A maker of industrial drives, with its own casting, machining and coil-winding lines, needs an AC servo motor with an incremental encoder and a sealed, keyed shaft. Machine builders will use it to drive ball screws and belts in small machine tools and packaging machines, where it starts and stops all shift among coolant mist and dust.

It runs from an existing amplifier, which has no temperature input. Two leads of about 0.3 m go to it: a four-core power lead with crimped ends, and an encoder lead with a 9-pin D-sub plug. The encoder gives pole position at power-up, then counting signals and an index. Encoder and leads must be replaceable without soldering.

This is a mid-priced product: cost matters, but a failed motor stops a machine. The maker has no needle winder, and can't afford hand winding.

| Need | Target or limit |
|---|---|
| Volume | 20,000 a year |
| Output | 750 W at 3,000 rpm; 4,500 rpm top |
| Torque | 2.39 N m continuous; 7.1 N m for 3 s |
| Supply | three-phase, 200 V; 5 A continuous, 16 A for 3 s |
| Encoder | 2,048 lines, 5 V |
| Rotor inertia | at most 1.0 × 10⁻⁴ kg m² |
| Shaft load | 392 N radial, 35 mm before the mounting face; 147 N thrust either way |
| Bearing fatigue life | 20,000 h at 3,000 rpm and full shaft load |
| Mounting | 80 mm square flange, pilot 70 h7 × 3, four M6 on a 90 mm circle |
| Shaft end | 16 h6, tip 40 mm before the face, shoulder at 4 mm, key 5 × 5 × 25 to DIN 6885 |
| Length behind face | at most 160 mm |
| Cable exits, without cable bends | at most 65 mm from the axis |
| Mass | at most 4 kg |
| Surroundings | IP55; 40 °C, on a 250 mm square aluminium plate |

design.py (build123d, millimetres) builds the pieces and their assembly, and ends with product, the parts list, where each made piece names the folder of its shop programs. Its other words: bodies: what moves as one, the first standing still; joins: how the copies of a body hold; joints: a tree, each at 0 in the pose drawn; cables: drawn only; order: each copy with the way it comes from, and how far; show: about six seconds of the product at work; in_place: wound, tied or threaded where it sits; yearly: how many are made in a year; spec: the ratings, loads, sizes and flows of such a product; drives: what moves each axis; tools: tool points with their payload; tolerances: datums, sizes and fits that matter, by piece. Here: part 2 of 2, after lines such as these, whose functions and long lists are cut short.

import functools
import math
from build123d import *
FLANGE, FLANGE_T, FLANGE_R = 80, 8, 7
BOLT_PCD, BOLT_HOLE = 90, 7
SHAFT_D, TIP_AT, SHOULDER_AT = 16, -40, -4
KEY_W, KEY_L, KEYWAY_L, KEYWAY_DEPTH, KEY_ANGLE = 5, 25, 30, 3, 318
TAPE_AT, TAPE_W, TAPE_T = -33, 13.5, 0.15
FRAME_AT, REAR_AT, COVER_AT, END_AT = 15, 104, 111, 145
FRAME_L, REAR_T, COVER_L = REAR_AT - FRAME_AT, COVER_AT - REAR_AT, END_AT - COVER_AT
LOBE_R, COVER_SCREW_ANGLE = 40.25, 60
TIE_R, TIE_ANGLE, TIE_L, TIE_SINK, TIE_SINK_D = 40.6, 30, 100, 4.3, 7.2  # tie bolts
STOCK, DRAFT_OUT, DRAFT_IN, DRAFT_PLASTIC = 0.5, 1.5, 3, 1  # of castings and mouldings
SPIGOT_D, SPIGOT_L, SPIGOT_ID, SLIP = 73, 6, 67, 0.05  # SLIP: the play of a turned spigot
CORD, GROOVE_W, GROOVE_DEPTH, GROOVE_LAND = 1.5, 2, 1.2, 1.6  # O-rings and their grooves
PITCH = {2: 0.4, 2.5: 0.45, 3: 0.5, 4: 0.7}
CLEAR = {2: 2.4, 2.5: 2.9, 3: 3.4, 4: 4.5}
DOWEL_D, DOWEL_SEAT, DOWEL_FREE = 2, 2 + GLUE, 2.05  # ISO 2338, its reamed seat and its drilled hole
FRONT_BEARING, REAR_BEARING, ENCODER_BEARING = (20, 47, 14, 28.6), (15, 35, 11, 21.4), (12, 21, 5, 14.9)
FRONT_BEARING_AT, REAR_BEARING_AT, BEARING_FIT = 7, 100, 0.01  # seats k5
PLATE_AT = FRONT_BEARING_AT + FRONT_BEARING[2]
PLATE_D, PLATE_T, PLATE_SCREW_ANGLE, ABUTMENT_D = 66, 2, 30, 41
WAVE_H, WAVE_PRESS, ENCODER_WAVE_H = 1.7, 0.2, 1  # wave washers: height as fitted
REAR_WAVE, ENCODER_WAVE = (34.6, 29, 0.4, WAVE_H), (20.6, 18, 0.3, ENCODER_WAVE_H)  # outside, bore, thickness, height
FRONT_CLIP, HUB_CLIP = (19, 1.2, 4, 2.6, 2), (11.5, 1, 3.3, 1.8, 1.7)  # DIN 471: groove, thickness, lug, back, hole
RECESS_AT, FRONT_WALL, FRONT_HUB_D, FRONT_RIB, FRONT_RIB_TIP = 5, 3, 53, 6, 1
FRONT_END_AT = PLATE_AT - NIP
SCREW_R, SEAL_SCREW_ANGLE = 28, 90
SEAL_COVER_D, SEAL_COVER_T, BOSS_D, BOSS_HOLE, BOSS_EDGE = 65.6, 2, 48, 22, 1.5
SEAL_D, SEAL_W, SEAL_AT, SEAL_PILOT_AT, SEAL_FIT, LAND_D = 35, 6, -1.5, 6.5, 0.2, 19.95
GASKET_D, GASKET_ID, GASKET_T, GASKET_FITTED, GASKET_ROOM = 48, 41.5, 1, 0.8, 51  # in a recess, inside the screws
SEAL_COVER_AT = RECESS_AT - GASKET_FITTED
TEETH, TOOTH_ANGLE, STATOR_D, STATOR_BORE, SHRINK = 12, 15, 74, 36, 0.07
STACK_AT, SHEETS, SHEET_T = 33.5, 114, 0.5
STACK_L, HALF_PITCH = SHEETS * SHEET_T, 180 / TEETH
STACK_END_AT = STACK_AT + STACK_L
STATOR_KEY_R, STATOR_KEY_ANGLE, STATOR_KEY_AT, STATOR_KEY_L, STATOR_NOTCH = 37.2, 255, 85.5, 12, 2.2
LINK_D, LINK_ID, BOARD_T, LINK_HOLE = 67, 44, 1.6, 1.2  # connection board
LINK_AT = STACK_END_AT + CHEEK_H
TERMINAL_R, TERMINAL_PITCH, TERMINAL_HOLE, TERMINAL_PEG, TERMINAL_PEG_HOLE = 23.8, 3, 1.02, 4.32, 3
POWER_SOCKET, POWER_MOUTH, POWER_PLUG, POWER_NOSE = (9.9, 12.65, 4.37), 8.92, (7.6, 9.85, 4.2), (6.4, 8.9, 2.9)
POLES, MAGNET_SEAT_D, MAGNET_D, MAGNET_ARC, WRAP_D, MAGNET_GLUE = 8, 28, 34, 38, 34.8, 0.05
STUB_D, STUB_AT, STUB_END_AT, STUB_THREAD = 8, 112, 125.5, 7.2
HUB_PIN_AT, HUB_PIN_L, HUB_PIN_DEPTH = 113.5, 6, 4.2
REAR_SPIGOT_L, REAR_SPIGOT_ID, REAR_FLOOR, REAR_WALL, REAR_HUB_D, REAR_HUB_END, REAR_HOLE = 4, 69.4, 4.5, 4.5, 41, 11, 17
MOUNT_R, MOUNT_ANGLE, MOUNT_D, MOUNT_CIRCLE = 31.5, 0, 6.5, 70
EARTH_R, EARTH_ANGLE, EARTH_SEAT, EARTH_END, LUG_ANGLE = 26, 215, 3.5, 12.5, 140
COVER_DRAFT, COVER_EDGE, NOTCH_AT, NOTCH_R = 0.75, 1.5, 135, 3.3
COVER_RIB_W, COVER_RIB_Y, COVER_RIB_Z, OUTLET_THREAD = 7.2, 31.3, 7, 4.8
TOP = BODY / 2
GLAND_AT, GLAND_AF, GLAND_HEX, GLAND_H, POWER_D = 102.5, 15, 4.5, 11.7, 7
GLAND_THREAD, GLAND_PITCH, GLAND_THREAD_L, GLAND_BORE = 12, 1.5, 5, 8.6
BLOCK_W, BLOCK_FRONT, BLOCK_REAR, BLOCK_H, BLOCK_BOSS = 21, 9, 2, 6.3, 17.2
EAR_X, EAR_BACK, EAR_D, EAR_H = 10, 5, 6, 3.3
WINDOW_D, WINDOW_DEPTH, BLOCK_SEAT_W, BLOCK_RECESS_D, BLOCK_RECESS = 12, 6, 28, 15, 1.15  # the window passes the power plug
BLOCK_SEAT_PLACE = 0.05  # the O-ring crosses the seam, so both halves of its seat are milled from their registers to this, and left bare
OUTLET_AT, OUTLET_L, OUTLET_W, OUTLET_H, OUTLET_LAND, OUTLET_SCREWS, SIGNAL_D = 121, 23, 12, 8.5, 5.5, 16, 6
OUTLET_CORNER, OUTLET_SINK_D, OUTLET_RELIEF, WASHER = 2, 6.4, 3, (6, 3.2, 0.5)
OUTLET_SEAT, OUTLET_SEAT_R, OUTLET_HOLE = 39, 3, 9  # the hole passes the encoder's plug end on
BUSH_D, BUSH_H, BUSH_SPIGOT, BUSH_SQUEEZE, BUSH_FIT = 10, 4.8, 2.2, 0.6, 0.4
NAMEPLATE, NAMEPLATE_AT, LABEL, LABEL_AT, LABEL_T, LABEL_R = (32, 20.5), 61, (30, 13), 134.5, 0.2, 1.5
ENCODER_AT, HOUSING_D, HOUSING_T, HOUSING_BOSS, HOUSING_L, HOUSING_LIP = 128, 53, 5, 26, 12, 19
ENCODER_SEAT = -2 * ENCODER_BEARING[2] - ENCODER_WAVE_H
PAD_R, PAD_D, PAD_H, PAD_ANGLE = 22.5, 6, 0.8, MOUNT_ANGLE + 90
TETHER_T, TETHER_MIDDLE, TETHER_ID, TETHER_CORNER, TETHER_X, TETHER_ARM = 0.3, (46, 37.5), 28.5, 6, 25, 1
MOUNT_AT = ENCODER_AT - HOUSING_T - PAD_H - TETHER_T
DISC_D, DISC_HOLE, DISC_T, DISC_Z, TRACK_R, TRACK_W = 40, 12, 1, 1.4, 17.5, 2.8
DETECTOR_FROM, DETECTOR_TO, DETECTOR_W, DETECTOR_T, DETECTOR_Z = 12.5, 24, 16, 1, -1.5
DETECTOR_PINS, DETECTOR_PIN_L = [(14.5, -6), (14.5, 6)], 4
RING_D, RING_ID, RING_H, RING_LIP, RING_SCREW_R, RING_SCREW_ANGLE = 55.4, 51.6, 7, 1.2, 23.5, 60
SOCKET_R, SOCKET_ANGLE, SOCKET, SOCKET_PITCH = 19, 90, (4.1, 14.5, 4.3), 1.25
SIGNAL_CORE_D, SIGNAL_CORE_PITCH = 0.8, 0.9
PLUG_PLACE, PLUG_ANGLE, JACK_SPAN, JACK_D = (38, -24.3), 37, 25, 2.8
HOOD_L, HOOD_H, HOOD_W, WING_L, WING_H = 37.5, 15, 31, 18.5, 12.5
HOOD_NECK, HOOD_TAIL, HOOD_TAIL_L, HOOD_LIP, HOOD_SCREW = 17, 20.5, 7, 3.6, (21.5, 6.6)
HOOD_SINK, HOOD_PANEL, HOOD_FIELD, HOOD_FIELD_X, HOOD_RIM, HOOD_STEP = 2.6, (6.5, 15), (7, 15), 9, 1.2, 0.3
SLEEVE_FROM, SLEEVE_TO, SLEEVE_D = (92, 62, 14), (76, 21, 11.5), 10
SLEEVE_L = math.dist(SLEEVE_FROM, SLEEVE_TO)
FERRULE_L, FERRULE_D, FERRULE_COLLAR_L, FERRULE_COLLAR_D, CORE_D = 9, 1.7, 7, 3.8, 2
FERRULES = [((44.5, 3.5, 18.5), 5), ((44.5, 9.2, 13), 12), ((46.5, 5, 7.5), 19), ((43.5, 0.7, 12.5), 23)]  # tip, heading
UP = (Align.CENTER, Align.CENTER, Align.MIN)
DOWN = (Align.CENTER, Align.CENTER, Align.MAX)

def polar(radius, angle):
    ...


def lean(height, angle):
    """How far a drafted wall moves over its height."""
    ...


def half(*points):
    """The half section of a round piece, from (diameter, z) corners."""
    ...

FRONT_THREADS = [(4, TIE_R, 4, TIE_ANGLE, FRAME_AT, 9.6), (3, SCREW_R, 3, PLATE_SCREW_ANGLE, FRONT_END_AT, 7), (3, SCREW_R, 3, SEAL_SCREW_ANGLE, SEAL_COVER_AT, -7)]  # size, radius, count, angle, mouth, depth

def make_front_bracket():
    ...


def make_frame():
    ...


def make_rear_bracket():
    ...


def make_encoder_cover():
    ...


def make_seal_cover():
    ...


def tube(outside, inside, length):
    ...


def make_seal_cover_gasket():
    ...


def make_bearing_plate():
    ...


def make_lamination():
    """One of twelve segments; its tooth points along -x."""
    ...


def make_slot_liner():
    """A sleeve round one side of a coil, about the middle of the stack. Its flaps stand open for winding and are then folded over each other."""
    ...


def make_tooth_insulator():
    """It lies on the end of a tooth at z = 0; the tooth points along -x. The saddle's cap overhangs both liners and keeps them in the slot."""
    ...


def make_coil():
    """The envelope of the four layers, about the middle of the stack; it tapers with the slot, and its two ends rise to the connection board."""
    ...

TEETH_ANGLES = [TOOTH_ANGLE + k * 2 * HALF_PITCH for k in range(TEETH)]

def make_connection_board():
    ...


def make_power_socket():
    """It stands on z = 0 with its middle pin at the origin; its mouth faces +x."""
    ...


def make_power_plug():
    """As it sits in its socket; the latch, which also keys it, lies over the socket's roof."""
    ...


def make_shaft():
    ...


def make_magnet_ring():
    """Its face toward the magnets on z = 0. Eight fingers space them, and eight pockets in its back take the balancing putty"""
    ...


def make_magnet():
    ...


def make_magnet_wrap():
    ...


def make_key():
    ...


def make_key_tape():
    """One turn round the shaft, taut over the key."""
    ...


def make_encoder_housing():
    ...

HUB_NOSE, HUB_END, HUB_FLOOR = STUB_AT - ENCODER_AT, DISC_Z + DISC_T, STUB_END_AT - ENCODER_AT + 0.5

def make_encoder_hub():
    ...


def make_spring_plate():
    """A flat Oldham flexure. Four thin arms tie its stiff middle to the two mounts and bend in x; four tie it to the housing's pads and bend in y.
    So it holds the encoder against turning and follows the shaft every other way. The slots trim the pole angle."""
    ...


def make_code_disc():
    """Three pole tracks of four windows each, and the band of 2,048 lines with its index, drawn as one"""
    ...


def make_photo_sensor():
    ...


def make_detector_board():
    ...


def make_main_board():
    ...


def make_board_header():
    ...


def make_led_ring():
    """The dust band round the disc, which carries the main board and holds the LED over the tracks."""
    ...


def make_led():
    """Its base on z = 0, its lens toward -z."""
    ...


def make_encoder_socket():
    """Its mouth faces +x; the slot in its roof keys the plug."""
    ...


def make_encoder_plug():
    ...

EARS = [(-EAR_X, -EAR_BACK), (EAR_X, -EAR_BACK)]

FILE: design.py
@functools.cache
def power_block_casting():
    """As it leaves the die, which parts at the underside."""
    core = (GLAND_THREAD - GLAND_PITCH) / 2 - 0.1
    with BuildPart() as block:
        with BuildSketch():
            with Locations((0, (BLOCK_FRONT - BLOCK_REAR) / 2)):
                RectangleRounded(BLOCK_W, BLOCK_FRONT + BLOCK_REAR, 0.8)
        extrude(amount=BLOCK_H, taper=DRAFT_OUT)
        Cone(BLOCK_BOSS / 2, BLOCK_BOSS / 2 - lean(BLOCK_H, DRAFT_OUT), BLOCK_H, align=UP)
        with BuildSketch():
            with Locations((0, -EAR_BACK)):
                SlotCenterToCenter(2 * EAR_X, EAR_D + 0.2)
        extrude(amount=EAR_H, taper=DRAFT_OUT)
        Cone(core, core - lean(BLOCK_H, DRAFT_IN), BLOCK_H, align=UP, mode=Mode.SUBTRACT)
        Cone(BLOCK_RECESS_D / 2 + 0.04, BLOCK_RECESS_D / 2, BLOCK_RECESS, align=UP, mode=Mode.SUBTRACT)  # for the O-ring
        with Locations(*EARS):
            Cone(CLEAR[2.5] / 2 + lean(EAR_H, DRAFT_IN), CLEAR[2.5] / 2, EAR_H, align=UP, mode=Mode.SUBTRACT)
    return block.part


def make_power_block():
    with BuildPart() as block:
        add(power_block_casting())
        Hole(GLAND_THREAD / 2)
    return block.part


def make_gland_body():
    with BuildPart() as body:
        with BuildSketch():
            RegularPolygon(GLAND_AF / 2, 6, major_radius=False)
        extrude(amount=GLAND_HEX)
        revolve(half((0, 0), (2 * GLAND_AF, 0), (GLAND_AF + 2.4, GLAND_HEX - 0.7), (GLAND_AF, GLAND_HEX), (0, GLAND_HEX)), Axis.Z, mode=Mode.INTERSECT)
        revolve(half((0, -GLAND_THREAD_L), (GLAND_THREAD - 1.4, -GLAND_THREAD_L), (GLAND_THREAD, 0.7 - GLAND_THREAD_L), (GLAND_THREAD, GLAND_H - 3), (0, GLAND_H - 3)), Axis.Z)
        Hole(POWER_D / 2 + 0.3)
        Cylinder(GLAND_BORE / 2, GLAND_THREAD_L, align=DOWN, mode=Mode.SUBTRACT)
        with Locations((0, 0, GLAND_HEX)):
            Cylinder(5, GLAND_H, align=UP, mode=Mode.SUBTRACT)
    return body.part


def make_gland_seal():
    """Drawn free: the nut squeezes it onto the cable."""
    with BuildPart() as seal:
        revolve(half((POWER_D, GLAND_HEX), (10.5, GLAND_HEX), (10.5, GLAND_H - 2.3), (POWER_D + 1.1, GLAND_H - 0.7), (POWER_D, GLAND_H - 0.7)), Axis.Z)
    return seal.part


def make_gland_nut():
    with BuildPart() as nut:
        with Locations((0, 0, GLAND_HEX + 0.2)):
            Cylinder(GLAND_AF / 2, GLAND_H - GLAND_HEX - 0.2, align=UP)
        fillet(nut.edges().sort_by(Axis.Z)[-1], 2.6)
        revolve(half((0, 0), (GLAND_THREAD, 0), (GLAND_THREAD, GLAND_H - 2.9), (10, GLAND_H - 2.5), (POWER_D + 0.8, GLAND_H - 1), (POWER_D + 0.8, GLAND_H), (0, GLAND_H)), Axis.Z, mode=Mode.SUBTRACT)
    return nut.part


def make_encoder_outlet():
    pocket, land = BUSH_H - BUSH_SQUEEZE, Plane.XY.offset(OUTLET_LAND)
    with BuildPart() as outlet:
        with BuildSketch() as plan:
            Rectangle(OUTLET_L, OUTLET_W)
            chamfer(plan.vertices(), OUTLET_CORNER)
        extrude(amount=OUTLET_H, taper=DRAFT_PLASTIC)
        fillet(outlet.edges().group_by(Axis.Z)[1], 1.5)
        fillet(outlet.faces().sort_by(Axis.Z)[-1].edges(), 0.4)
        with BuildSketch(land):  # the screws' heads lie in counterbores that are open to the ends
            with PolarLocations(OUTLET_SCREWS / 2 + OUTLET_SINK_D / 2, 2):
                SlotCenterToCenter(OUTLET_SINK_D, OUTLET_SINK_D)
        extrude(amount=OUTLET_H - OUTLET_LAND, taper=-DRAFT_PLASTIC, mode=Mode.SUBTRACT)
        revolve(half((0, 0), (BUSH_D, 0), (BUSH_D - 1, pocket), (SIGNAL_D + 0.3, pocket), (SIGNAL_D + 0.5, OUTLET_H - 0.4), (SIGNAL_D + 1.2, OUTLET_H), (0, OUTLET_H)), Axis.Z, mode=Mode.SUBTRACT)
        with Locations((0, -SIGNAL_D / 2, OUTLET_LAND)):  # keyhole relief behind the cable
            Cone(OUTLET_RELIEF / 2, OUTLET_RELIEF / 2 + 0.1, OUTLET_H - OUTLET_LAND, align=UP, mode=Mode.SUBTRACT)
        with GridLocations(OUTLET_SCREWS, 0, 2, 1):
            Cone(CLEAR[3] / 2 + 0.1, CLEAR[3] / 2, OUTLET_LAND, align=UP, mode=Mode.SUBTRACT)
    return outlet.part


def make_outlet_bush():
    """Drawn free: the cover's hole squeezes its spigot onto the cable, and the outlet its cone"""
    with BuildPart() as bush:
        revolve(half((SIGNAL_D, -BUSH_SPIGOT), (OUTLET_HOLE - 0.4, -BUSH_SPIGOT), (OUTLET_HOLE + BUSH_FIT, 0.8 - BUSH_SPIGOT), (OUTLET_HOLE + BUSH_FIT, 0), (BUSH_D + 0.1, 0), (BUSH_D - 1, BUSH_H), (SIGNAL_D, BUSH_H)), Axis.Z)
    return bush.part


def label(size):
    with BuildPart() as film:
        with BuildSketch():
            RectangleRounded(*size, LABEL_R)
        extrude(amount=LABEL_T)
    return film.part


def make_nameplate():
    return label(NAMEPLATE)


def make_encoder_label():
    return label(LABEL)


# ---------------------------------------------------------------- cable ends: x runs from the plug's face toward its cable

def make_plug_hood_half():
    """The upper half, from the parting at z = 0; the lower one is the same, turned over."""
    top, (screw_x, screw_y) = HOOD_H / 2, HOOD_SCREW
    with BuildPart() as hood:
        with BuildSketch():
            with BuildLine():
                side = [(-HOOD_LIP, HOOD_NECK / 2), (HOOD_L - HOOD_TAIL_L - 2, HOOD_NECK / 2), (HOOD_L - HOOD_TAIL_L, HOOD_TAIL / 2), (HOOD_L, HOOD_TAIL / 2)]
                Polyline(*side, *[(x, -y) for x, y in side[::-1]], close=True)
            make_face()
        extrude(amount=top)
        chamfer(hood.faces().sort_by(Axis.Z)[-1].edges(), 0.5)
        with BuildSketch(Plane.YZ):  # wings for the jack screws
            Polygon((-HOOD_W / 2, 0), (HOOD_W / 2, 0), (HOOD_W / 2, WING_H / 2), (HOOD_NECK / 2 - 0.5, top), (0.5 - HOOD_NECK / 2, top), (-HOOD_W / 2, WING_H / 2), align=None)
        extrude(amount=WING_L)
        Box(HOOD_LIP, HOOD_W, WING_H + 0.2, align=(Align.MAX, Align.CENTER, Align.CENTER), mode=Mode.SUBTRACT)
        Box(WING_L - 2, HOOD_NECK + 1, HOOD_H - 4, align=(Align.MIN, Align.CENTER, Align.CENTER), mode=Mode.SUBTRACT)
        Box(HOOD_L - HOOD_TAIL_L, 8, HOOD_H - 4, align=(Align.MIN, Align.CENTER, Align.CENTER), mode=Mode.SUBTRACT)
        with BuildSketch(Plane.YZ):
            Circle(SIGNAL_D / 2)
            with GridLocations(JACK_SPAN, 0, 2, 1):
                Circle(JACK_D / 2 + 0.1)
        extrude(amount=HOOD_L, mode=Mode.SUBTRACT)
        for grow, depth in ((HOOD_RIM, HOOD_STEP), (0, HOOD_SINK)):  # hexagonal recesses, each in a smooth rim
            with BuildSketch(Plane.XY.offset(top)), Locations((screw_x, screw_y), (screw_x, -screw_y)):
                RegularPolygon(3.2 + grow, 6, rotation=30)
            extrude(amount=-depth, mode=Mode.SUBTRACT)
        with Locations((screw_x, screw_y), (screw_x, -screw_y)):
            Hole(1.25)
        with BuildSketch(Plane.XY.offset(top)), Locations((HOOD_L - HOOD_RIM - HOOD_PANEL[0] / 2, 0)):  # sunk panel for the maker's mark
            Rectangle(*HOOD_PANEL)
        extrude(amount=-0.5, taper=45, mode=Mode.SUBTRACT)
        with BuildSketch(Plane.XY.offset(top)), Locations((HOOD_FIELD_X, 0)):  # smooth field for a label
            Rectangle(*HOOD_FIELD)
        extrude(amount=-HOOD_STEP, mode=Mode.SUBTRACT)
    return hood.part


def plug_d(grow):
    with BuildSketch(Plane.YZ) as outline:
        Trapezoid(17.9 + 2 * grow, 8.4 + 2 * grow, 100)
        fillet(outline.vertices(), 2.4 + grow)
    return outline.sketch


def make_plug_shell():
    with BuildPart() as shell:
        with BuildSketch(Plane.YZ):
            RectangleRounded(HOOD_W - 0.2, WING_H, 1)
            with GridLocations(JACK_SPAN, 0, 2, 1):
                Circle(1.5, mode=Mode.SUBTRACT)
        extrude(amount=-1)
        extrude(plug_d(0.4), -7.2)
        extrude(plug_d(0), -7.2, mode=Mode.SUBTRACT)
    return shell.part


def make_plug_insert():
    with BuildPart() as insert:
        extrude(plug_d(0).moved(Pos(-1.2, 0, 0)), 1.2)
        with BuildSketch(Plane.YZ):
            RectangleRounded(15, 7, 2)
        extrude(amount=4)
        with BuildSketch(Plane.YZ):
            with Locations(*[(1.37 * k, 1.42 if k % 2 == 0 else -1.42) for k in range(-4, 5)]):
                Circle(0.5)
        extrude(amount=-6.4)
    return insert.part


def make_ferrule():
    """The collar; the crimped tube is drawn as the end of its core"""
    with BuildPart() as collar:
        end = FERRULE_L + FERRULE_COLLAR_L
        revolve(half((FERRULE_D, FERRULE_L), (FERRULE_D + 0.9, FERRULE_L), (FERRULE_COLLAR_D, FERRULE_L + 1.2), (FERRULE_COLLAR_D, end), (CORE_D + 0.1, end), (CORE_D + 0.1, FERRULE_L + 1.2), (FERRULE_D, FERRULE_L + 1)), Axis.Z)
    return collar.part


def make_shrink_sleeve():
    with BuildPart() as sleeve:
        revolve(half((POWER_D, 0), (POWER_D + 1.4, 0), (SLEEVE_D, 4), (SLEEVE_D, SLEEVE_L - 4), (POWER_D + 0.5, SLEEVE_L), (POWER_D - 0.7, SLEEVE_L), (POWER_D, SLEEVE_L - 4)), Axis.Z)
    return sleeve.part


# ---------------------------------------------------------------- standard parts

def make_pan_screw(size, length):
    """ISO 7045, and the plug's jack screws"""
    head, high = {2: (4, 1.6), 2.5: (5, 2.1), JACK_D: (5, 2.1), 3: (5.6, 2.4)}[size]
    with BuildPart() as screw:
        Cylinder(head / 2, high, align=UP)
        fillet(screw.edges().sort_by(Axis.Z)[-1], 0.55 * high)
        revolve(half((0, 0), (size, 0), (size, 0.12 * size - length), (0.76 * size, -length), (0, -length)), Axis.Z)
        with BuildSketch(Plane.XY.offset(high)):
            Rectangle(0.5 * head, 0.12 * head)
            Rectangle(0.12 * head, 0.5 * head)
        extrude(amount=-0.55 * high, mode=Mode.SUBTRACT)
    return screw.part


def make_cap_screw(length):
    """ISO 4762 M4"""
    with BuildPart() as screw:
        revolve(half((0, 4), (6.3, 4), (7, 3.6), (7, 0), (4, 0), (4, 0.5 - length), (3.1, -length), (0, -length)), Axis.Z)
        with BuildSketch(Plane.XY.offset(4)):
            RegularPolygon(1.5, 6, major_radius=False)
        extrude(amount=-2.2, mode=Mode.SUBTRACT)
    return screw.part


def make_button_screw(length):
    """ISO 7380 M3"""
    with BuildPart() as screw:
        revolve(half((0, 1.65), (2.6, 1.65), (4.2, 1.2), (5.2, 0.66), (5.7, 0.25), (5.7, 0), (3, 0), (3, 0.36 - length), (2.3, -length), (0, -length)), Axis.Z)
        with BuildSketch(Plane.XY.offset(1.65)):
            RegularPolygon(1, 6, major_radius=False)
        extrude(amount=-1, mode=Mode.SUBTRACT)
    return screw.part


def ball_track(bearing, play=0.0):
    """The section that the balls sweep."""
    bore, outside, width, _ = bearing
    with BuildSketch(Plane.XZ) as track:
        with Locations(((bore + outside) / 4, width / 2)):
            Circle(0.147 * (outside - bore) + play)
    return track.sketch


def make_inner_ring(bearing):
    bore, _, width, shoulder = bearing
    with BuildPart() as ring:
        add(tube(shoulder, bore, width))
        revolve(ball_track(bearing, 0.02), Axis.Z, mode=Mode.SUBTRACT)
    return ring.part


def make_outer_ring(bearing):
    """With balls, cage and seals."""
    _, outside, width, shoulder = bearing
    lip = outside - (outside - shoulder) / 2.6
    with BuildPart() as ring:
        revolve(half((shoulder + 0.6, 0.2), (lip, 0.2), (lip, 0), (outside - 0.6, 0), (outside, 0.3), (outside, width - 0.3), (outside - 0.6, width), (lip, width), (lip, width - 0.2), (shoulder + 0.6, width - 0.2)), Axis.Z)
        revolve(ball_track(bearing), Axis.Z)
    return ring.part


def make_circlip(size):
    groove, thickness, lug, back, hole = size
    inner, across = groove / 2, 0.95 * lug
    with BuildPart() as ring:
        with BuildSketch():
            with Locations((0, 0.2 * back)):
                Circle(inner + 0.8 * back)
            with Locations((-across, -0.6 * inner), (across, -0.6 * inner)):
                Rectangle(lug, inner + lug, align=(Align.CENTER, Align.MAX))
            Circle(inner + lug, mode=Mode.INTERSECT)
            Circle(inner, mode=Mode.SUBTRACT)
            Rectangle(0.9 * lug, inner + 2 * lug, align=(Align.CENTER, Align.MAX), mode=Mode.SUBTRACT)
            with Locations((0, -math.sqrt((inner + lug - hole) ** 2 - across ** 2))), GridLocations(2 * across, 0, 2, 1):
                Circle(hole / 2, mode=Mode.SUBTRACT)
        extrude(amount=thickness)
    return ring.part


def make_wave_washer(size):
    """It stands nearly twice as high when free; drawn a little into both faces that it presses."""
    outside, bore, thickness, height = size
    wave = (height - thickness) / 2 + WAVE_PRESS
    rims = [Edge.make_spline([(*polar(d / 2, a), wave + wave * math.cos(math.radians(3 * a))) for a in range(0, 360, 10)], periodic=True) for d in (bore, outside)]
    with BuildPart() as washer:
        extrude(Face.make_surface_from_curves(*rims), amount=thickness, dir=(0, 0, 1))
    return washer.part


def make_dowel(length):
    """ISO 2338"""
    with BuildPart() as dowel:
        Cylinder(DOWEL_D / 2, length, align=UP)
        chamfer(dowel.edges().filter_by(GeomType.CIRCLE), 0.2)
    return dowel.part


def make_washer():
    """ISO 7092 M3"""
    return tube(*WASHER)


def make_lip_seal():
    """The closed back on z = 0. It is fitted with its spring toward the load and with grease between the lips.
    The lips are drawn as they sit on the shaft, the rubber case with its oversize."""
    d, room = LAND_D, SEAL_D + SEAL_FIT - LAND_D
    case = [(0.93, 0), (1, 0.1), (1, 0.9), (0.93, 1), (0.76, 1), (0.72, 0.95), (0.72, 0.28)]
    lips = [(0.3, 0.28), (0.25, 0.42), (0.3, 0.56), (0.41, 0.62), (0.41, 0.7), (0.3, 0.76), (0.36, 0.8), (0.36, 0.88), (0.3, 0.95), (0.23, 0.95), (0, 0.72), (0.205, 0.28), (0.2, 0.18), (0, 0.1), (0, 0.04), (0.22, 0)]
    with BuildPart() as seal:
        revolve(half(*[(d + a * room, b * SEAL_W) for a, b in case], *[(d + 2 * a * SEAL_W, b * SEAL_W) for a, b in lips]), Axis.Z)
    return seal.part


def make_o_ring(across):
    """across: the diameter of the cord's centre line as fitted."""
    with BuildPart() as ring:
        Torus(across / 2, CORD / 2)
    return ring.part


LUG_T, LUG_L, LUG_BARREL, LOCK_WASHER_T = 0.75, 9, 3.3, 1


def make_earth_washer():
    """DIN 7980 M3, pressed flat"""
    with BuildPart() as washer:
        add(tube(5.6, 3.1, LOCK_WASHER_T))
        with Locations(Location((2.8, 0, LOCK_WASHER_T / 2), (30, 0, 0))):
            Box(2.8, 0.2, 4, mode=Mode.SUBTRACT)
    return washer.part


def make_earth_lug():
    with BuildPart() as lug:
        with BuildSketch():
            Circle(2.85)
            Rectangle(4.8, 2.8, align=(Align.MIN, Align.CENTER))
            Circle(1.6, mode=Mode.SUBTRACT)
        extrude(amount=LUG_T)
        with BuildSketch(Plane.YZ.offset(4.2)):
            with Locations((0, LUG_BARREL / 2)):
                Circle(LUG_BARREL / 2)
                Circle(LUG_BARREL / 2 - LUG_T, mode=Mode.SUBTRACT)
        extrude(amount=LUG_L - 4.2)
    return lug.part


# ---------------------------------------------------------------- places

AXIS_HEIGHT = FLANGE / 2
MOTOR = Location(Plane((0, 0, AXIS_HEIGHT), x_dir=(-1, 0, 0), z_dir=(0, 1, 0)))
PLUG = Location((*PLUG_PLACE, HOOD_H / 2), (0, 0, PLUG_ANGLE))
OVER, ALONG_X = Rot(180, 0, 0), Rot(0, 90, 0)


def at(station, angle=0, radius=0):
    """A place on the motor's axis, turned about it and moved out."""
    return MOTOR * Location((0, 0, station), (0, 0, angle)) * Pos(radius, 0, 0)


def circle(station, radius, count, angle):
    return [at(station, angle + k * 360 / count, radius) for k in range(count)]


def on_top(station, height, x=0, y=0):
    return MOTOR * Location((0, height, station), (-90, 0, 0)) * Pos(x, y, 0)


def groove_at(end):
    return end - GROOVE_LAND - GROOVE_W / 2


MAIN_AT = ENCODER_AT + RING_H
GLAND = on_top(GLAND_AT, TOP + BLOCK_H)
LUG = at(REAR_AT + EARTH_SEAT, EARTH_ANGLE, EARTH_R) * Rot(0, 0, LUG_ANGLE - EARTH_ANGLE) * OVER
POWER_PLACE = at(LINK_AT + BOARD_T, 90, TERMINAL_R)
BOARD_SOCKET = at(MAIN_AT + BOARD_T, SOCKET_ANGLE, SOCKET_R)
SLEEVE = Location(Plane(SLEEVE_FROM, z_dir=Vector(SLEEVE_TO) - Vector(SLEEVE_FROM)))
FERRULE_PLACES = [Location(tip, (0, 0, heading)) * ALONG_X for tip, heading in FERRULES]

if __name__ == "__main__":
    lamination, liner, insulator, coil, magnet = make_lamination(), make_slot_liner(), make_tooth_insulator(), make_coil(), make_magnet()
    tie_bolt, plate_screw, cover_screw, seal_screw = make_cap_screw(TIE_L), make_button_screw(8), make_pan_screw(3, 30), make_pan_screw(3, 8)
    m3x6, m3x10, block_screw, pad_screw, board_screw = make_pan_screw(3, 6), make_pan_screw(3, 10), make_pan_screw(2.5, 8), make_pan_screw(2.5, 5), make_pan_screw(2, 12)
    hood, hood_screw, jack_screw, ferrule = make_plug_hood_half(), make_pan_screw(2.5, 11), make_pan_screw(JACK_D, 23), make_ferrule()
    small_inner, small_outer, o_ring = make_inner_ring(ENCODER_BEARING), make_outer_ring(ENCODER_BEARING), make_o_ring(SPIGOT_D - GROOVE_DEPTH)
    magnet_ring, detector_pin, washer = make_magnet_ring(), make_dowel(DETECTOR_PIN_L), make_washer()
    encoder_bearings = [at(ENCODER_AT + z) for z in (ENCODER_SEAT, -ENCODER_BEARING[2])]
    outlet_screws = [on_top(OUTLET_AT, OUTLET_SEAT + OUTLET_LAND, side * OUTLET_SCREWS / 2) for side in (-1, 1)]
    jack_screws = [PLUG * Pos(WING_L, side * JACK_SPAN / 2, 0) * ALONG_X for side in (-1, 1)]
    assembly = Compound(children=[
        at(0) * make_front_bracket(),  # Front bracket-1
        at(FRAME_AT) * make_frame(),  # Frame-1
        at(REAR_AT) * make_rear_bracket(),  # Rear bracket-1
        at(COVER_AT) * make_encoder_cover(),  # Encoder cover-1
        at(SEAL_COVER_AT) * make_seal_cover(),  # Seal cover-1
        at(RECESS_AT - (GASKET_T + GASKET_FITTED) / 2) * make_seal_cover_gasket(),  # Seal cover gasket-1
        at(SEAL_AT + SEAL_W) * OVER * make_lip_seal(),  # Lip seal-1
        at(PLATE_AT) * make_bearing_plate(),  # Bearing plate-1
        at(groove_at(FRONT_END_AT)) * o_ring,  # O-ring 70-1
        at(groove_at(COVER_AT + SPIGOT_L)) * o_ring,  # O-ring 70-2
        *[place * tie_bolt for place in circle(COVER_AT - TIE_SINK, TIE_R, 4, TIE_ANGLE)],  # Tie bolt
        *[place * cover_screw for place in circle(NOTCH_AT, LOBE_R, 4, COVER_SCREW_ANGLE)],  # Cover screw
        *[place * OVER * seal_screw for place in circle(SEAL_COVER_AT - SEAL_COVER_T, SCREW_R, 3, SEAL_SCREW_ANGLE)],  # Seal cover screw
        *[place * plate_screw for place in circle(PLATE_AT + PLATE_T, SCREW_R, 3, PLATE_SCREW_ANGLE)],  # Plate screw
        at(STATOR_KEY_AT, STATOR_KEY_ANGLE, STATOR_KEY_R) * make_dowel(STATOR_KEY_L),  # Stator key-1
        *[at(STACK_AT + k * SHEET_T, angle) * lamination for angle in TEETH_ANGLES for k in range(SHEETS)],  # Lamination
        *[at(STACK_AT + STACK_L / 2, angle) * side * liner for side in (Location(), OVER) for angle in TEETH_ANGLES],  # Slot liner
        *[at(STACK_AT, angle) * OVER * insulator for angle in TEETH_ANGLES],  # Tooth insulator
        *[at(STACK_END_AT, angle) * insulator for angle in TEETH_ANGLES],  # Tooth insulator
        *[at(STACK_AT + STACK_L / 2, angle) * coil for angle in TEETH_ANGLES],  # Coil
        at(LINK_AT) * make_connection_board(),  # Connection board-1
        POWER_PLACE * make_power_socket(),  # Power socket-1
        POWER_PLACE * make_power_plug(),  # Power plug-1
        LUG * make_earth_lug(),  # Earth lug-1
        LUG * Pos(0, 0, LUG_T) * make_earth_washer(),  # Earth washer-1
        LUG * Pos(0, 0, LUG_T + LOCK_WASHER_T) * m3x6,  # Earth screw-1
        at(0, KEY_ANGLE) * make_shaft(),  # Shaft-1
        at(TIP_AT + KEYWAY_L - KEY_L / 2, KEY_ANGLE, SHAFT_D / 2 - KEYWAY_DEPTH) * ALONG_X * make_key(),  # Key-1
        at(TAPE_AT, KEY_ANGLE) * make_key_tape(),  # Key tape-1
        at(HUB_PIN_AT, KEY_ANGLE, STUB_D / 2 - HUB_PIN_DEPTH) * ALONG_X * make_dowel(HUB_PIN_L),  # Hub pin-1
        at(STACK_AT, KEY_ANGLE) * magnet_ring,  # Magnet ring-1
        at(STACK_END_AT, KEY_ANGLE) * OVER * magnet_ring,  # Magnet ring-2
        *[place * magnet for place in circle(STACK_AT, 0, POLES, KEY_ANGLE - MAGNET_ARC / 2)],  # Magnet
        at(STACK_AT) * make_magnet_wrap(),  # Magnet wrap-1
        at(FRONT_BEARING_AT) * make_inner_ring(FRONT_BEARING),  # Front bearing inner ring-1
        at(FRONT_BEARING_AT) * make_outer_ring(FRONT_BEARING),  # Front bearing outer ring-1
        at(FRONT_BEARING_AT - FRONT_CLIP[1]) * make_circlip(FRONT_CLIP),  # Shaft circlip-1
        at(REAR_BEARING_AT) * make_inner_ring(REAR_BEARING),  # Rear bearing inner ring-1
        at(REAR_BEARING_AT) * make_outer_ring(REAR_BEARING),  # Rear bearing outer ring-1
        at(REAR_BEARING_AT + REAR_BEARING[2] - WAVE_PRESS) * make_wave_washer(REAR_WAVE),  # Wave washer-1
        at(ENCODER_AT) * make_encoder_housing(),  # Encoder housing-1
        at(ENCODER_AT, KEY_ANGLE) * make_encoder_hub(),  # Encoder hub-1
        *[place * small_inner for place in encoder_bearings],  # Encoder bearing inner ring
        *[place * small_outer for place in encoder_bearings],  # Encoder bearing outer ring
        at(ENCODER_AT + ENCODER_SEAT - HUB_CLIP[1]) * make_circlip(HUB_CLIP),  # Hub circlip-1
        at(ENCODER_AT + ENCODER_SEAT + ENCODER_BEARING[2] - WAVE_PRESS) * make_wave_washer(ENCODER_WAVE),  # Encoder wave washer-1
        at(ENCODER_AT + HUB_END) * make_cap_screw(10),  # Hub screw-1
        at(ENCODER_AT + DISC_Z, KEY_ANGLE) * make_code_disc(),  # Code disc-1
        at(ENCODER_AT + DETECTOR_Z + DETECTOR_T, 0, TRACK_R) * make_photo_sensor(),  # Photo sensor-1
        *[at(ENCODER_AT + DETECTOR_Z + DETECTOR_T - DETECTOR_PIN_L) * Pos(*spot) * detector_pin for spot in DETECTOR_PINS],  # Detector pin
        at(ENCODER_AT + DETECTOR_Z) * make_detector_board(),  # Detector board-1
        at(ENCODER_AT) * make_board_header(),  # Board header-1
        at(ENCODER_AT) * make_led_ring(),  # LED ring-1
        at(MAIN_AT, 0, TRACK_R) * make_led(),  # Encoder LED-1
        at(MAIN_AT) * make_main_board(),  # Main board-1
        *[place * board_screw for place in circle(MAIN_AT + BOARD_T, RING_SCREW_R, 3, RING_SCREW_ANGLE)],  # Board screw
        BOARD_SOCKET * make_encoder_socket(),  # Encoder socket-1
        BOARD_SOCKET * make_encoder_plug(),  # Encoder plug-1
        at(MOUNT_AT, MOUNT_ANGLE) * make_spring_plate(),  # Spring plate-1
        *[place * OVER * pad_screw for place in circle(MOUNT_AT, PAD_R, 2, PAD_ANGLE)],  # Spring plate screw
        *[place * m3x6 for place in circle(MOUNT_AT + TETHER_T, MOUNT_R, 2, MOUNT_ANGLE)],  # Mount screw
        on_top(GLAND_AT, TOP + BLOCK_RECESS / 2) * make_o_ring(BLOCK_RECESS_D - CORD),  # O-ring 12-1
        on_top(GLAND_AT, TOP) * make_power_block(),  # Power block-1
        *[on_top(GLAND_AT, TOP + EAR_H, *ear) * block_screw for ear in EARS],  # Block screw
        GLAND * make_gland_body(),  # Gland body-1
        GLAND * make_gland_seal(),  # Gland seal-1
        GLAND * make_gland_nut(),  # Gland nut-1
        on_top(OUTLET_AT, OUTLET_SEAT - BUSH_SQUEEZE / 2) * make_outlet_bush(),  # Outlet bush-1
        on_top(OUTLET_AT, OUTLET_SEAT) * make_encoder_outlet(),  # Encoder outlet-1
        *[place * washer for place in outlet_screws],  # Outlet washer
        *[place * Pos(0, 0, WASHER[2]) * m3x10 for place in outlet_screws],  # Outlet screw
        on_top(NAMEPLATE_AT, TOP) * make_nameplate(),  # Nameplate-1
        on_top(LABEL_AT, TOP - lean(LABEL_AT - COVER_AT + STOCK, COVER_DRAFT)) * Rot(COVER_DRAFT, 0, 0) * make_encoder_label(),  # Encoder label-1
        *[PLUG * side * hood for side in (OVER, Location())],  # Plug hood half
        PLUG * make_plug_shell(),  # Plug shell-1
        PLUG * make_plug_insert(),  # Plug insert-1
        *[PLUG * Pos(HOOD_SCREW[0], side * HOOD_SCREW[1], HOOD_H / 2 - HOOD_SINK) * hood_screw for side in (-1, 1)],  # Hood screw
        *[place * washer for place in jack_screws],  # Jack washer
        *[place * Pos(0, 0, WASHER[2]) * jack_screw for place in jack_screws],  # Jack screw
        SLEEVE * make_shrink_sleeve(),  # Shrink sleeve-1
        *[place * ferrule for place in FERRULE_PLACES],  # Ferrule
    ])


def copies(piece, count, first=1):
    return [f"{piece}-{k}" for k in range(first, first + count)]


def point(place, *xyz):
    return [round(v, 2) for v in (place * Pos(*xyz)).position]


def way(place, *xyz):
    return [round(v, 3) for v in ((place * Pos(*xyz)).position - place.position).normalized()]


def through(place, xyz, direction):
    return ["stator", point(place, *xyz), way(place, *direction)]


def slung(before, points, after):
    """Cable points that lie free between two fixed ones; each is passed along the mean direction of the two legs that meet there."""
    chain = [Vector(*p) for p in (before[1], *points, after[1])]
    return [before, *[["stator", list(p), [round(v, 3) for v in ((c - b).normalized() + (b - a).normalized()).normalized()]] for p, a, b, c in zip(points, chain, chain[1:], chain[2:])], after]


def round_about(radius, angle, station, turning, rise=0):
    """A point of a lead that runs round the axis."""
    return through(at(station, angle), (radius, 0, 0), (0, turning, rise))


def lead(d, finish, *points):
    return {"d": d, "finish": finish, "through": list(points)}


def steps(names, direction, travel):
    return [{"put": [name], "from": direction, "travel": travel} for name in names]


def put(names, direction, travel):
    return {"put": names if isinstance(names, list) else [names], "from": direction, "travel": travel}


def made(folder, material, finish, **more):
    return {"folder": folder, "material": material, "finish": finish, **more}


def bought(name, material, finish, grams, **more):
    return {"bought": name, "material": material, "finish": finish, "grams": grams, **more}


def thread(size, start, end, male=False, pitch=None):
    return {"male": male, "d": size, "pitch": pitch or PITCH[size], "from": list(start), "to": list(end)}


FRONT, REAR, ABOVE = [0, -1, 0], [0, 1, 0], [0, 0, 1]
PAINT, RESIN, RUBBER = "#24343b paint", "#1d2528 plastic", "black rubber"
GLAND_NAME = "low cable gland M12 x 1.5, short thread, cable 3.5 to 7 mm, nylon, IP68"
PLUG_NAME = "D-sub plug DE-9, 5 A, with plated die-cast hood and jack screws"
STACKS = [copies("Lamination", SHEETS, 1 + k * SHEETS) for k in range(TEETH)]
COIL_NAMES, MAGNET_NAMES, MAGNET_RING_NAMES = copies("Coil", TEETH), copies("Magnet", POLES), copies("Magnet ring", 2)
LINER_PAIRS, INSULATOR_PAIRS = ([(f"{piece}-{k}", f"{piece}-{k + TEETH}") for k in range(1, TEETH + 1)] for piece in ("Slot liner", "Tooth insulator"))

CORE_COLOURS = ["red plastic", "white plastic", "blue plastic", "#9ab52c plastic"]  # U, V, W, earth
SIGNAL_COLOURS = [f"{colour} plastic" for colour in ("blue", "white", "yellow", "white", "green", "white", "black", "red", "grey")]  # A, /A, B, /B, Z, /Z, 0 V, 5 V, shield
CORE_SPOTS = [(1.15, -1.15), (1.15, 1.15), (-1.15, 1.15), (-1.15, -1.15)]


def phase_lead(k):
    """From the jacket's end in the gland down to its contact in the power plug."""
    back, middle = POWER_MOUTH + POWER_PLUG[0], POWER_SOCKET[2] / 2
    return [through(GLAND, ((k - 1) * CORE_D, -0.4 + 1.4 * (k == 1), 0), (0, 0, -1)), *[through(POWER_PLACE, (x, (1 - k) * TERMINAL_PITCH, middle), (-1, 0, 0)) for x in (back, back - 2)]]


def earth_lead():
    """Down behind the plug, then in a bow round the bearing's hub, which is slack enough to draw the plug, to the lug."""
    station = REAR_AT + EARTH_SEAT - LUG_BARREL / 2
    return [through(GLAND, (-1.2, -2.3, 0), (0, 0, -1)), *[through(MOTOR, (x, y, station - lift), (0, -1, 0)) for x, y, lift in ((-2.1, 41, 0.9), (-3.1, 35, 0))],
            *[round_about(radius, angle, station, 1) for radius, angle in ((27, 112), (31, 150), (31, 180))], *[through(LUG, (x, 0, LUG_BARREL / 2), (-1, 0, 0)) for x in (LUG_L + 1, LUG_L)]]


def signal_core(k):
    """One of nine, bundled three by three: from the outlet back between the cover's ribs, and down to its contact in the plug."""
    across, layer = (SIGNAL_CORE_PITCH * (1 - n) for n in divmod(k, 3))
    contact, channel = (k - 4) * SOCKET_PITCH, COVER_RIB_Y + 1 + layer
    return [through(on_top(OUTLET_AT, OUTLET_SEAT), (across, -layer, -BUSH_SPIGOT), (0, 0, -1)), through(MOTOR, (across, channel, OUTLET_AT + 4.5), (0, 0, 1)),
            through(MOTOR, (-contact / 2, channel, MAIN_AT - 2), (0, 0, 1)), *[through(BOARD_SOCKET, (x, contact, SOCKET[2] / 2), (-1, 0, 0)) for x in (7, SOCKET[0] / 2 + 1.8)]]


# Supply and leads. Both rails come from the amplifier in its cabinet, which also holds the stop circuit.
#   Motor: three phases, 200 V, 4.4 A rated and 13.9 A for 3 s. Ferrules, power cable 4 x 0.75 mm2 with cores for 125 C, gland; U, V and W
#     by a keyed plug to the connection board, which links four coils to a phase and closes the star; green-yellow to the lug in the rear bracket.
cables = [
    lead(POWER_D, "#2a3034 rubber", through(GLAND, (0, 0, 0), (0, 0, 1)),
         *slung(through(GLAND, (0, 0, GLAND_H), (0, 0, 1)), [(8, 108, 115), (24, 113, 122), (43, 115, 120), (64, 111, 110), (83, 102, 95), (95, 93, 78), (101, 85, 60), (102, 79, 41), (98, 73, 25)], through(SLEEVE, (0, 0, 0), (0, 0, 1))),
         through(SLEEVE, (0, 0, SLEEVE_L - 6), (0, 0, 1))),
    lead(SIGNAL_D, "#2a3034 rubber", through(on_top(OUTLET_AT, OUTLET_SEAT), (0, 0, -BUSH_SPIGOT), (0, 0, 1)),
         *slung(through(on_top(OUTLET_AT, OUTLET_SEAT), (0, 0, OUTLET_H), (0, 0, 1)), [(11, 124, 100.5), (29, 126, 99), (47, 125, 89), (65, 121, 74), (79, 111, 56), (87, 100, 39), (92, 86, 22), (92, 68, 6.5), (89, 43, 4.8), (82, 21, 6.2)], through(PLUG, (HOOD_L, 0, 0), (-1, 0, 0))),
         through(PLUG, (4, 0, 0), (-1, 0, 0))),
    *[lead(CORE_D, colour, through(SLEEVE, (*spot, SLEEVE_L - 6), (0, 0, 1)), through(SLEEVE, (*spot, SLEEVE_L - 1), (0, 0, 1)), through(place, (0, 0, FERRULE_L + FERRULE_COLLAR_L), (0, 0, -1)), through(place, (0, 0, FERRULE_L + 1.5), (0, 0, -1)))
      for colour, spot, place in zip(CORE_COLOURS, CORE_SPOTS, FERRULE_PLACES)],
    *[lead(FERRULE_D, "tin", through(place, (0, 0, FERRULE_L + 1.5), (0, 0, -1)), through(place, (0, 0, 0), (0, 0, -1))) for place in FERRULE_PLACES],
    *[lead(CORE_D, CORE_COLOURS[k], *phase_lead(k)) for k in range(3)],
    lead(CORE_D, CORE_COLOURS[3], *earth_lead()),
    *[lead(SIGNAL_CORE_D, colour, *signal_core(k)) for k, colour in enumerate(SIGNAL_COLOURS)],
]

product = {
    "name": "AC servo motor, 750 W, 80 mm flange",
    "yearly": 20000,
    "pieces": {
        "Front bracket": made("front_bracket", "aluminium A380", "aluminium", threads=[
            thread(size, (*polar(radius, angle + k * 360 / count), mouth), (*polar(radius, angle + k * 360 / count), mouth - depth)) for size, radius, count, angle, mouth, depth in FRONT_THREADS for k in range(count)]),
        "Frame": made("frame", "aluminium 6063-T6", PAINT),
        "Rear bracket": made("rear_bracket", "aluminium A380", PAINT),
        "Encoder cover": made("encoder_cover", "aluminium A380", PAINT),
        "Seal cover": made("seal_cover", "aluminium A380", "#2e3032 paint"),
        "Seal cover gasket": made("seal_cover_gasket", "rubber NBR", RUBBER),
        "Bearing plate": made("bearing_plate", "steel DC01", "zinc steel"),
        "Lamination": made("lamination", "electrical steel M400-50A", "grey steel"),
        "Slot liner": made("slot_liner", "PET", "#e8e2c8 plastic"),
        "Tooth insulator": made("tooth_insulator", "PBT-GF30 V0", "#e6e0cc plastic"),
        "Connection board": made("connection_board", "FR4", "green"),
        "Shaft": made("shaft", "steel C45", "bright steel"),
        "Magnet ring": made("magnet_ring", "PBT-GF30", "black plastic"),
        "Encoder housing": made("encoder_housing", "aluminium A380", "aluminium"),
        "Encoder hub": made("encoder_hub", "stainless steel 303", "stainless steel"),
        "Spring plate": made("spring_plate", "stainless spring steel 301", "stainless steel"),
        "LED ring": made("led_ring", "PBT-GF30", "black plastic"),
        "Detector board": made("detector_board", "FR4", "green"),
        "Main board": made("main_board", "FR4", "green"),
        "Power block": made("power_block", "aluminium A380", "#1d2528 paint"),
        "Encoder outlet": made("encoder_outlet", "PBT-GF30 V0", RESIN),
        "Outlet bush": made("outlet_bush", "rubber NBR", RUBBER),
        "Nameplate": made("nameplate", "PET", "#d5dde8 plastic"),
        "Encoder label": made("encoder_label", "PET", "#b4c4d0 plastic"),
        "Coil": bought("enamelled copper winding wire 0.9 mm, grade 2, class 180, 6.05 m: 41 turns, 164 milliohm", "copper", "copper", 34),
        "Magnet": bought("sintered NdFeB arc magnet N48SH, R17 x R14.05 x 57, 38 degrees, nickel plated", "neodymium", "nickel", 13),
        "Magnet wrap": bought("glass-fibre banding tape with epoxy, 0.38 mm", "glass fibre", "#c9b97a plastic", 4.5),
        "Key": bought("parallel key DIN6885 A 5 x 5 x 25, steel C45", "steel", "bright steel", 4.7),
        "Key tape": bought("self-adhesive PVC tape, 0.15 mm", "pvc", "#3f8a3c plastic", 0.15, flexible=True),
        "Front bearing inner ring": {"bought": "BEARING 6204"},
        "Front bearing outer ring": {"bought": "BEARING 6204"},
        "Rear bearing inner ring": {"bought": "BEARING 6202"},
        "Rear bearing outer ring": {"bought": "BEARING 6202"},
        "Encoder bearing inner ring": {"bought": "BEARING 6801"},
        "Encoder bearing outer ring": {"bought": "BEARING 6801"},
        "Shaft circlip": bought("shaft circlip DIN 471 20 x 1.2, groove 19 x 1.3", "spring steel", "blackened spring steel", 1.3, flexible=True),
        "Hub circlip": bought("shaft circlip DIN 471 12 x 1, groove 11.5 x 1.1", "spring steel", "blackened spring steel", 0.5, flexible=True),
        "Encoder wave washer": bought("wave spring washer for bearing 6801, 20.6 x 18 x 0.3, 20 N", "spring steel", "bright steel", 0.19, flexible=True),
        "Wave washer": bought("wave spring washer for bearing 6202, 34.6 x 29 x 0.4, 60 N", "spring steel", "bright steel", 0.88, flexible=True),
        "Lip seal": bought("rotary shaft seal 20 x 35 x 6, type AS, fkm", "rubber FKM", RUBBER, 8.6),
        "O-ring 70": {"bought": "ORING 70x1.5"},
        "O-ring 12": {"bought": "ORING 12x1.5"},
        "Stator key": {"bought": f"ISO2338 2x{STATOR_KEY_L}"},
        "Hub pin": {"bought": f"ISO2338 2x{HUB_PIN_L}"},
        "Detector pin": {"bought": f"ISO2338 2x{DETECTOR_PIN_L}"},
        "Tie bolt": {"bought": f"ISO4762 M4x{TIE_L}"},
        "Hub screw": {"bought": "ISO4762 M4x10"},
        "Plate screw": {"bought": "ISO7380 M3x8"},
        "Cover screw": {"bought": "ISO7045 M3x30", "finish": "blackened steel"},
        "Seal cover screw": {"bought": "ISO7045 M3x8", "finish": "blackened steel"},
        "Outlet screw": {"bought": "ISO7045 M3x10", "finish": "blackened steel"},
        "Block screw": {"bought": "ISO7045 M2.5x8", "finish": "blackened steel"},
        "Earth screw": {"bought": "ISO7045 M3x6"},
        "Mount screw": {"bought": "ISO7045 M3x6"},
        "Spring plate screw": {"bought": "ISO7045 M2.5x5"},
        "Board screw": {"bought": "ISO7045 M2x12"},
        "Earth washer": bought("spring lock washer M3, DIN 7980, square section, 3.1 x 5.6 x 1", "zinc steel", "zinc steel", 0.11),
        "Outlet washer": bought("plain washer M3, small series, ISO 7092, 3.2 x 6 x 0.5", "steel", "nickel", 0.08),
        "Earth lug": bought("bare crimp ring terminal M3, 0.5-1.5 mm2", "copper, tinned", "tin", 0.42),
        "Power socket": bought("Molex Micro-Fit 3.0 right-angle header 43650-0300, 3 ways, 600 V 8.5 A", "lcp", "black plastic", 0.7),
        "Power plug": bought("Molex Micro-Fit 3.0 receptacle 43645-0300, 3 ways, 600 V 8.5 A", "pbt", "black plastic", 0.7),
        "Code disc": bought("encoder disc 40 x 12 x 1, chrome on glass, 2048 lines, index and 8-pole tracks", "glass", "clear", 2.9),
        "Photo sensor": bought("phased-array encoder photo IC, iC-PT series, optoQFN32 5 x 5, with reticle for 2048 lines and 8 poles, 5 V, 120 C", "epoxy", "black plastic", 0.06),
        "Encoder LED": bought("collimated encoder LED 4.7 mm, infrared 850 nm, 1.5 V 50 mA", "epoxy", "clear", 0.2),
        "Board header": bought("board stacking header 1 x 10, pitch 1.27, 1 A", "brass", "black plastic", 0.3),
        "Encoder socket": bought("JST GH socket SM09B-GHS-TB, 9 ways, 1 A", "pa6", "#efe9d6 plastic", 0.3),
        "Encoder plug": bought("JST GH plug GHR-09V-S, 9 ways, 1 A", "pa6", "white plastic", 0.2),
        "Gland body": bought(GLAND_NAME, "pa6", RESIN, 1.2, threads=[thread(GLAND_THREAD, (0, 0, 0), (0, 0, -GLAND_THREAD_L), True, GLAND_PITCH)]),
        "Gland seal": bought(GLAND_NAME, "rubber", RUBBER, 0.3),
        "Gland nut": bought(GLAND_NAME, "pa6", RESIN, 0.6),
        "Plug hood half": bought(PLUG_NAME, "zinc", "#b9b2ab nickel", 24),
        "Plug shell": bought(PLUG_NAME, "steel", "nickel", 3),
        "Plug insert": bought(PLUG_NAME, "pbt", "black plastic", 2),
        "Hood screw": bought(PLUG_NAME, "steel", "nickel", 0.6),
        "Jack washer": bought(PLUG_NAME, "steel", "nickel", 0.08),
        "Jack screw": bought(PLUG_NAME, "steel", "nickel", 1.1),
        "Shrink sleeve": bought("heat-shrink sleeve 12.7 mm, 3 to 1, adhesive lined", "polyolefin", "#33383b plastic", 1.8, flexible=True),
        "Ferrule": bought("insulated wire-end ferrule DIN 46228-4, 0.75 to 1 mm2 x 8, 16 A", "pp", "#b8443a plastic", 0.05),
    },
    "bodies": {
        "stator": ["Front bracket-1", "Frame-1"],
        "rotor": ["Shaft-1", "Key-1", "Key tape-1", "Hub pin-1", *MAGNET_RING_NAMES, *MAGNET_NAMES, "Magnet wrap-1", "Front bearing inner ring-1", "Rear bearing inner ring-1", "Shaft circlip-1",
                  "Encoder hub-1", *copies("Encoder bearing inner ring", 2), "Hub circlip-1", "Hub screw-1", "Code disc-1"],
    },
    "joins": [
        *[[a, b, "glue"] for stack in STACKS for a, b in zip(stack, stack[1:])],  # bonding varnish
        *[[stack[0], "Frame-1", "glue"] for stack in STACKS], ["Stator key-1", "Frame-1", "glue"],
        *[[coil, other, "glue"] for coil, liners, insulators in zip(COIL_NAMES, LINER_PAIRS, INSULATOR_PAIRS) for other in (*liners, *insulators)],  # impregnating varnish
        *[[insulator, sheet, "glue"] for pair, stack in zip(INSULATOR_PAIRS, STACKS) for insulator, sheet in zip(pair, (stack[0], stack[-1]))],  # pegged, and varnished with the coil
        *[[part, "Connection board-1", "solder"] for part in (*COIL_NAMES, "Power socket-1")],
        ["Rear bracket-1", "Frame-1", "glue"],  # flange sealant
        *[[magnet, other, "glue"] for magnet in MAGNET_NAMES for other in ("Shaft-1", "Magnet wrap-1")], *[[ring, "Shaft-1", "glue"] for ring in MAGNET_RING_NAMES],
        ["Hub pin-1", "Shaft-1", "glue"], *[[pin, "Encoder housing-1", "glue"] for pin in copies("Detector pin", 2)],  # retaining compound
        ["Front bearing inner ring-1", "Shaft-1", "press"], ["Rear bearing inner ring-1", "Shaft-1", "press"], ["Shaft circlip-1", "Shaft-1", "snap"],
        ["Key tape-1", "Shaft-1", "glue"], ["Key tape-1", "Key-1", "glue"], ["Lip seal-1", "Seal cover-1", "press"],
        ["Front bearing outer ring-1", "Front bracket-1", "glue"],  # retaining compound
        *[[ring, "Encoder hub-1", "glue"] for ring in copies("Encoder bearing inner ring", 2)],  # retaining compound
        ["Hub screw-1", "Shaft-1", "glue"],  # thread locker, which every screw and the gland take
        *[[ring, "Encoder housing-1", "glue"] for ring in copies("Encoder bearing outer ring", 2)],  # retaining compound, which sets under the wave washer's preload
        ["Hub circlip-1", "Encoder hub-1", "snap"], ["Code disc-1", "Encoder hub-1", "glue"], ["Detector board-1", "Encoder housing-1", "glue"], ["Photo sensor-1", "Detector board-1", "solder"],
        ["Board header-1", "Detector board-1", "solder"], ["Board header-1", "Main board-1", "solder"], ["Encoder LED-1", "Main board-1", "solder"], ["Encoder socket-1", "Main board-1", "solder"],
        ["Encoder plug-1", "Encoder socket-1", "press"], ["Power plug-1", "Power socket-1", "press"],  # each is held by its contacts and by its own latch, whose barb isn't drawn
        ["Nameplate-1", "Frame-1", "glue"], ["Encoder label-1", "Encoder cover-1", "glue"],
    ],
    "joints": [{"name": "shaft", "type": "hinge", "on": "stator", "moves": "rotor", "at": [0, 0, AXIS_HEIGHT], "axis": FRONT}],
    "drives": [{"joint": "shaft", "by": ["Coil-1", "Magnet-1"], "rated": 2.39, "peak": 7.1, "speed": 4500 * 6, "brake": False}],
    "tools": [{"on": "Shaft-1", "at": [0, TIP_AT + 5, AXIS_HEIGHT], "payload_kg": 40}],
    "cables": cables,
    "order": [
        *[{"group": f"tooth {k + 1}", "steps": [  # each segment is stacked, lined and wound by itself
            {"put": STACKS[k][:1]}, *steps(STACKS[k][1:], REAR, 2), *[put(liner, way(at(0, angle), 0, side, 0), 8) for liner, side in zip(LINER_PAIRS[k], (1, -1))],
            put(INSULATOR_PAIRS[k][0], FRONT, 10), put(INSULATOR_PAIRS[k][1], REAR, 10), {"put": [COIL_NAMES[k]], "in_place": "wound"}]} for k, angle in enumerate(TEETH_ANGLES)],
        {"group": "links", "steps": [{"put": ["Connection board-1"]}, put("Power socket-1", REAR, 5)]},
        {"group": "core", "steps": [{"put": ["@tooth 1"]}, *steps([f"@tooth {k}" for k in range(2, TEETH + 1)], REAR, 78), put("@links", REAR, 10)]},  # round a mandrel of the bore's size
        {"group": "stator", "steps": [{"put": ["Frame-1"]}, put("Stator key-1", REAR, 20), put("@core", REAR, 85)]},
        {"group": "rotor", "steps": [  # the magnets are bonded unmagnetised; the wrapped rotor is magnetised from its keyway, then balanced with putty in both rings
            {"put": ["Shaft-1"]}, put("Magnet ring-1", FRONT, 80), put("Magnet ring-2", REAR, 42), *[put(magnet, way(at(0, KEY_ANGLE + k * 360 / POLES), 1, 0, 0), 8) for k, magnet in enumerate(MAGNET_NAMES)],
            {"put": ["Magnet wrap-1"], "in_place": "wound"}, put(["Front bearing inner ring-1", "Front bearing outer ring-1"], FRONT, 65), put("Shaft circlip-1", FRONT, 50),
            put(["Rear bearing inner ring-1", "Rear bearing outer ring-1"], REAR, 30), put("Hub pin-1", way(at(0, KEY_ANGLE), 1, 0, 0), 8)]},
        # both cables come as finished, tested leads: the power cable with gland, block, O-ring, plug and lug, the encoder cable with outlet, bush and both plugs
        *[{"group": f"jack {k}", "steps": [{"put": [f"Jack screw-{k}"]}, put(f"Jack washer-{k}", way(PLUG, -1, 0, 0), 25)]} for k in (1, 2)],
        {"group": "plug", "steps": [
            {"put": ["Plug hood half-1"]}, *steps(["Plug insert-1", "@jack 1", "@jack 2", "Plug hood half-2"], ABOVE, 12), put(copies("Hood screw", 2), ABOVE, 14), put("Plug shell-1", way(PLUG, -1, 0, 0), 12)]},
        {"group": "rear end", "steps": [
            {"put": ["Rear bracket-1"]}, put("Earth lug-1", FRONT, 20), put("Earth washer-1", FRONT, 22), put("Earth screw-1", FRONT, 25), put("Wave washer-1", FRONT, 25), put("O-ring 70-2", REAR, 12)]},
        {"group": "detector", "steps": [{"put": ["Detector board-1"]}, put("Photo sensor-1", REAR, 5), put("Board header-1", REAR, 5)]},
        {"group": "board", "steps": [{"put": ["Main board-1"]}, put("Encoder socket-1", REAR, 5), put("Encoder LED-1", FRONT, 5)]},
        {"group": "encoder", "steps": [
            {"put": ["Encoder housing-1"]}, put(copies("Detector pin", 2), REAR, 6), put(["Encoder bearing inner ring-1", "Encoder bearing outer ring-1"], REAR, 15), put("Encoder wave washer-1", REAR, 10),
            put(["Encoder bearing inner ring-2", "Encoder bearing outer ring-2"], REAR, 15), put("Encoder hub-1", REAR, 20), put("Hub circlip-1", FRONT, 6),
            # the disc is centred on its running track, with its index over the hub's slot, before its adhesive is cured
            *steps(["@detector", "Code disc-1", "LED ring-1", "@board"], REAR, 16),
            put(copies("Board screw", 3), REAR, 16), put("Spring plate-1", FRONT, 12), put(copies("Spring plate screw", 2), FRONT, 16)]},
        {"group": "seal", "steps": [{"put": ["Seal cover-1"]}, put("Lip seal-1", REAR, 12), put("Seal cover gasket-1", REAR, 6)]},
        {"put": ["Front bracket-1"]}, put("@rotor", REAR, 65), put("Bearing plate-1", REAR, 110), put(copies("Plate screw", 3), REAR, 115), put("O-ring 70-1", REAR, 110),
        put("@stator", REAR, 115),
        # the bracket comes with the earth core lying in its half of the window; the plug goes in through the window once the motor is shut
        put("@rear end", REAR, 30), put(copies("Tie bolt", 4), REAR, 122), put("Power plug-1", ABOVE, 16),
        put("O-ring 12-1", ABOVE, 10), put("Power block-1", ABOVE, 10), put(copies("Block screw", 2), ABOVE, 14), put(["Gland body-1", "Gland seal-1", "Gland nut-1"], ABOVE, 10),
        {"put": ["Shrink sleeve-1"], "in_place": "threaded"}, *[put(f"Ferrule-{k}", [1, 0, 1], 10) for k in (3, 2, 4, 1)],  # slid along their cores and crimped
        # the pin finds the pole angle to a degree; it is trimmed in the slots against the back EMF
        put("@encoder", REAR, 18), put("Hub screw-1", REAR, 25), put(copies("Mount screw", 2), REAR, 28),
        # the encoder's plug is passed through the cover's hole, and the cable is drawn back out as the cover goes on
        put("@plug", [1, -1, 0], 40), put("Encoder plug-1", way(BOARD_SOCKET, 1, 0, 0), 12), put("Encoder cover-1", REAR, 34), put(copies("Cover screw", 4), REAR, 42),
        put("Outlet bush-1", ABOVE, 20), put("Encoder outlet-1", ABOVE, 20), put(copies("Outlet washer", 2), ABOVE, 20), put(copies("Outlet screw", 2), ABOVE, 24),
        put("@seal", FRONT, 50), put(copies("Seal cover screw", 3), FRONT, 55),
        put(["Nameplate-1", "Encoder label-1"], ABOVE, 22), put("Key-1", way(at(0, KEY_ANGLE), 1, 0, 0), 8), {"put": ["Key tape-1"], "in_place": "wound"},
    ],
    "show": [{"move": {"shaft": 720}, "seconds": 2}, {"move": {"shaft": 810}, "seconds": 0.6}, {"move": {"shaft": 900}, "seconds": 0.6}, {"move": {"shaft": 990}, "seconds": 0.6}, {"move": {"shaft": 0}, "seconds": 2.2}],
    "tolerances": {  # datums: the face on the seam, then the register
        "Frame": {"datums": [[0, 1 - TOP, FRAME_L], [0, -STATOR_D / 2, FRAME_L - REAR_SPIGOT_L / 2]], "features": [{"at": [EAR_X, TOP, GLAND_AT - FRAME_AT], "place": BLOCK_SEAT_PLACE}]},
        "Rear bracket": {"datums": [[0, 1 - TOP, 0], [0, (SLIP - STATOR_D) / 2, -REAR_SPIGOT_L / 2]], "features": [{"at": [0, TOP, REAR_T - 1], "place": BLOCK_SEAT_PLACE}]},
    },
    "spec": {
        "grams": 3400, "watts": 750, "ip": 55,
        "volts": 200,  # three phases at mains potential from the amplifier, which holds the fuses and covers the ferrules
        "mates": [["Front bracket-1", f"PCD {BOLT_PCD}"]],
        "loads": [{"on": "Shaft-1", "newtons": 392, "way": [0, 0, -1], "at": [0, TIP_AT + 5, AXIS_HEIGHT]}, {"on": "Shaft-1", "newtons": 147, "way": REAR, "at": [0, TIP_AT, AXIS_HEIGHT]}, {"joint": "shaft", "newton_metres": 7.1}],
    },
}
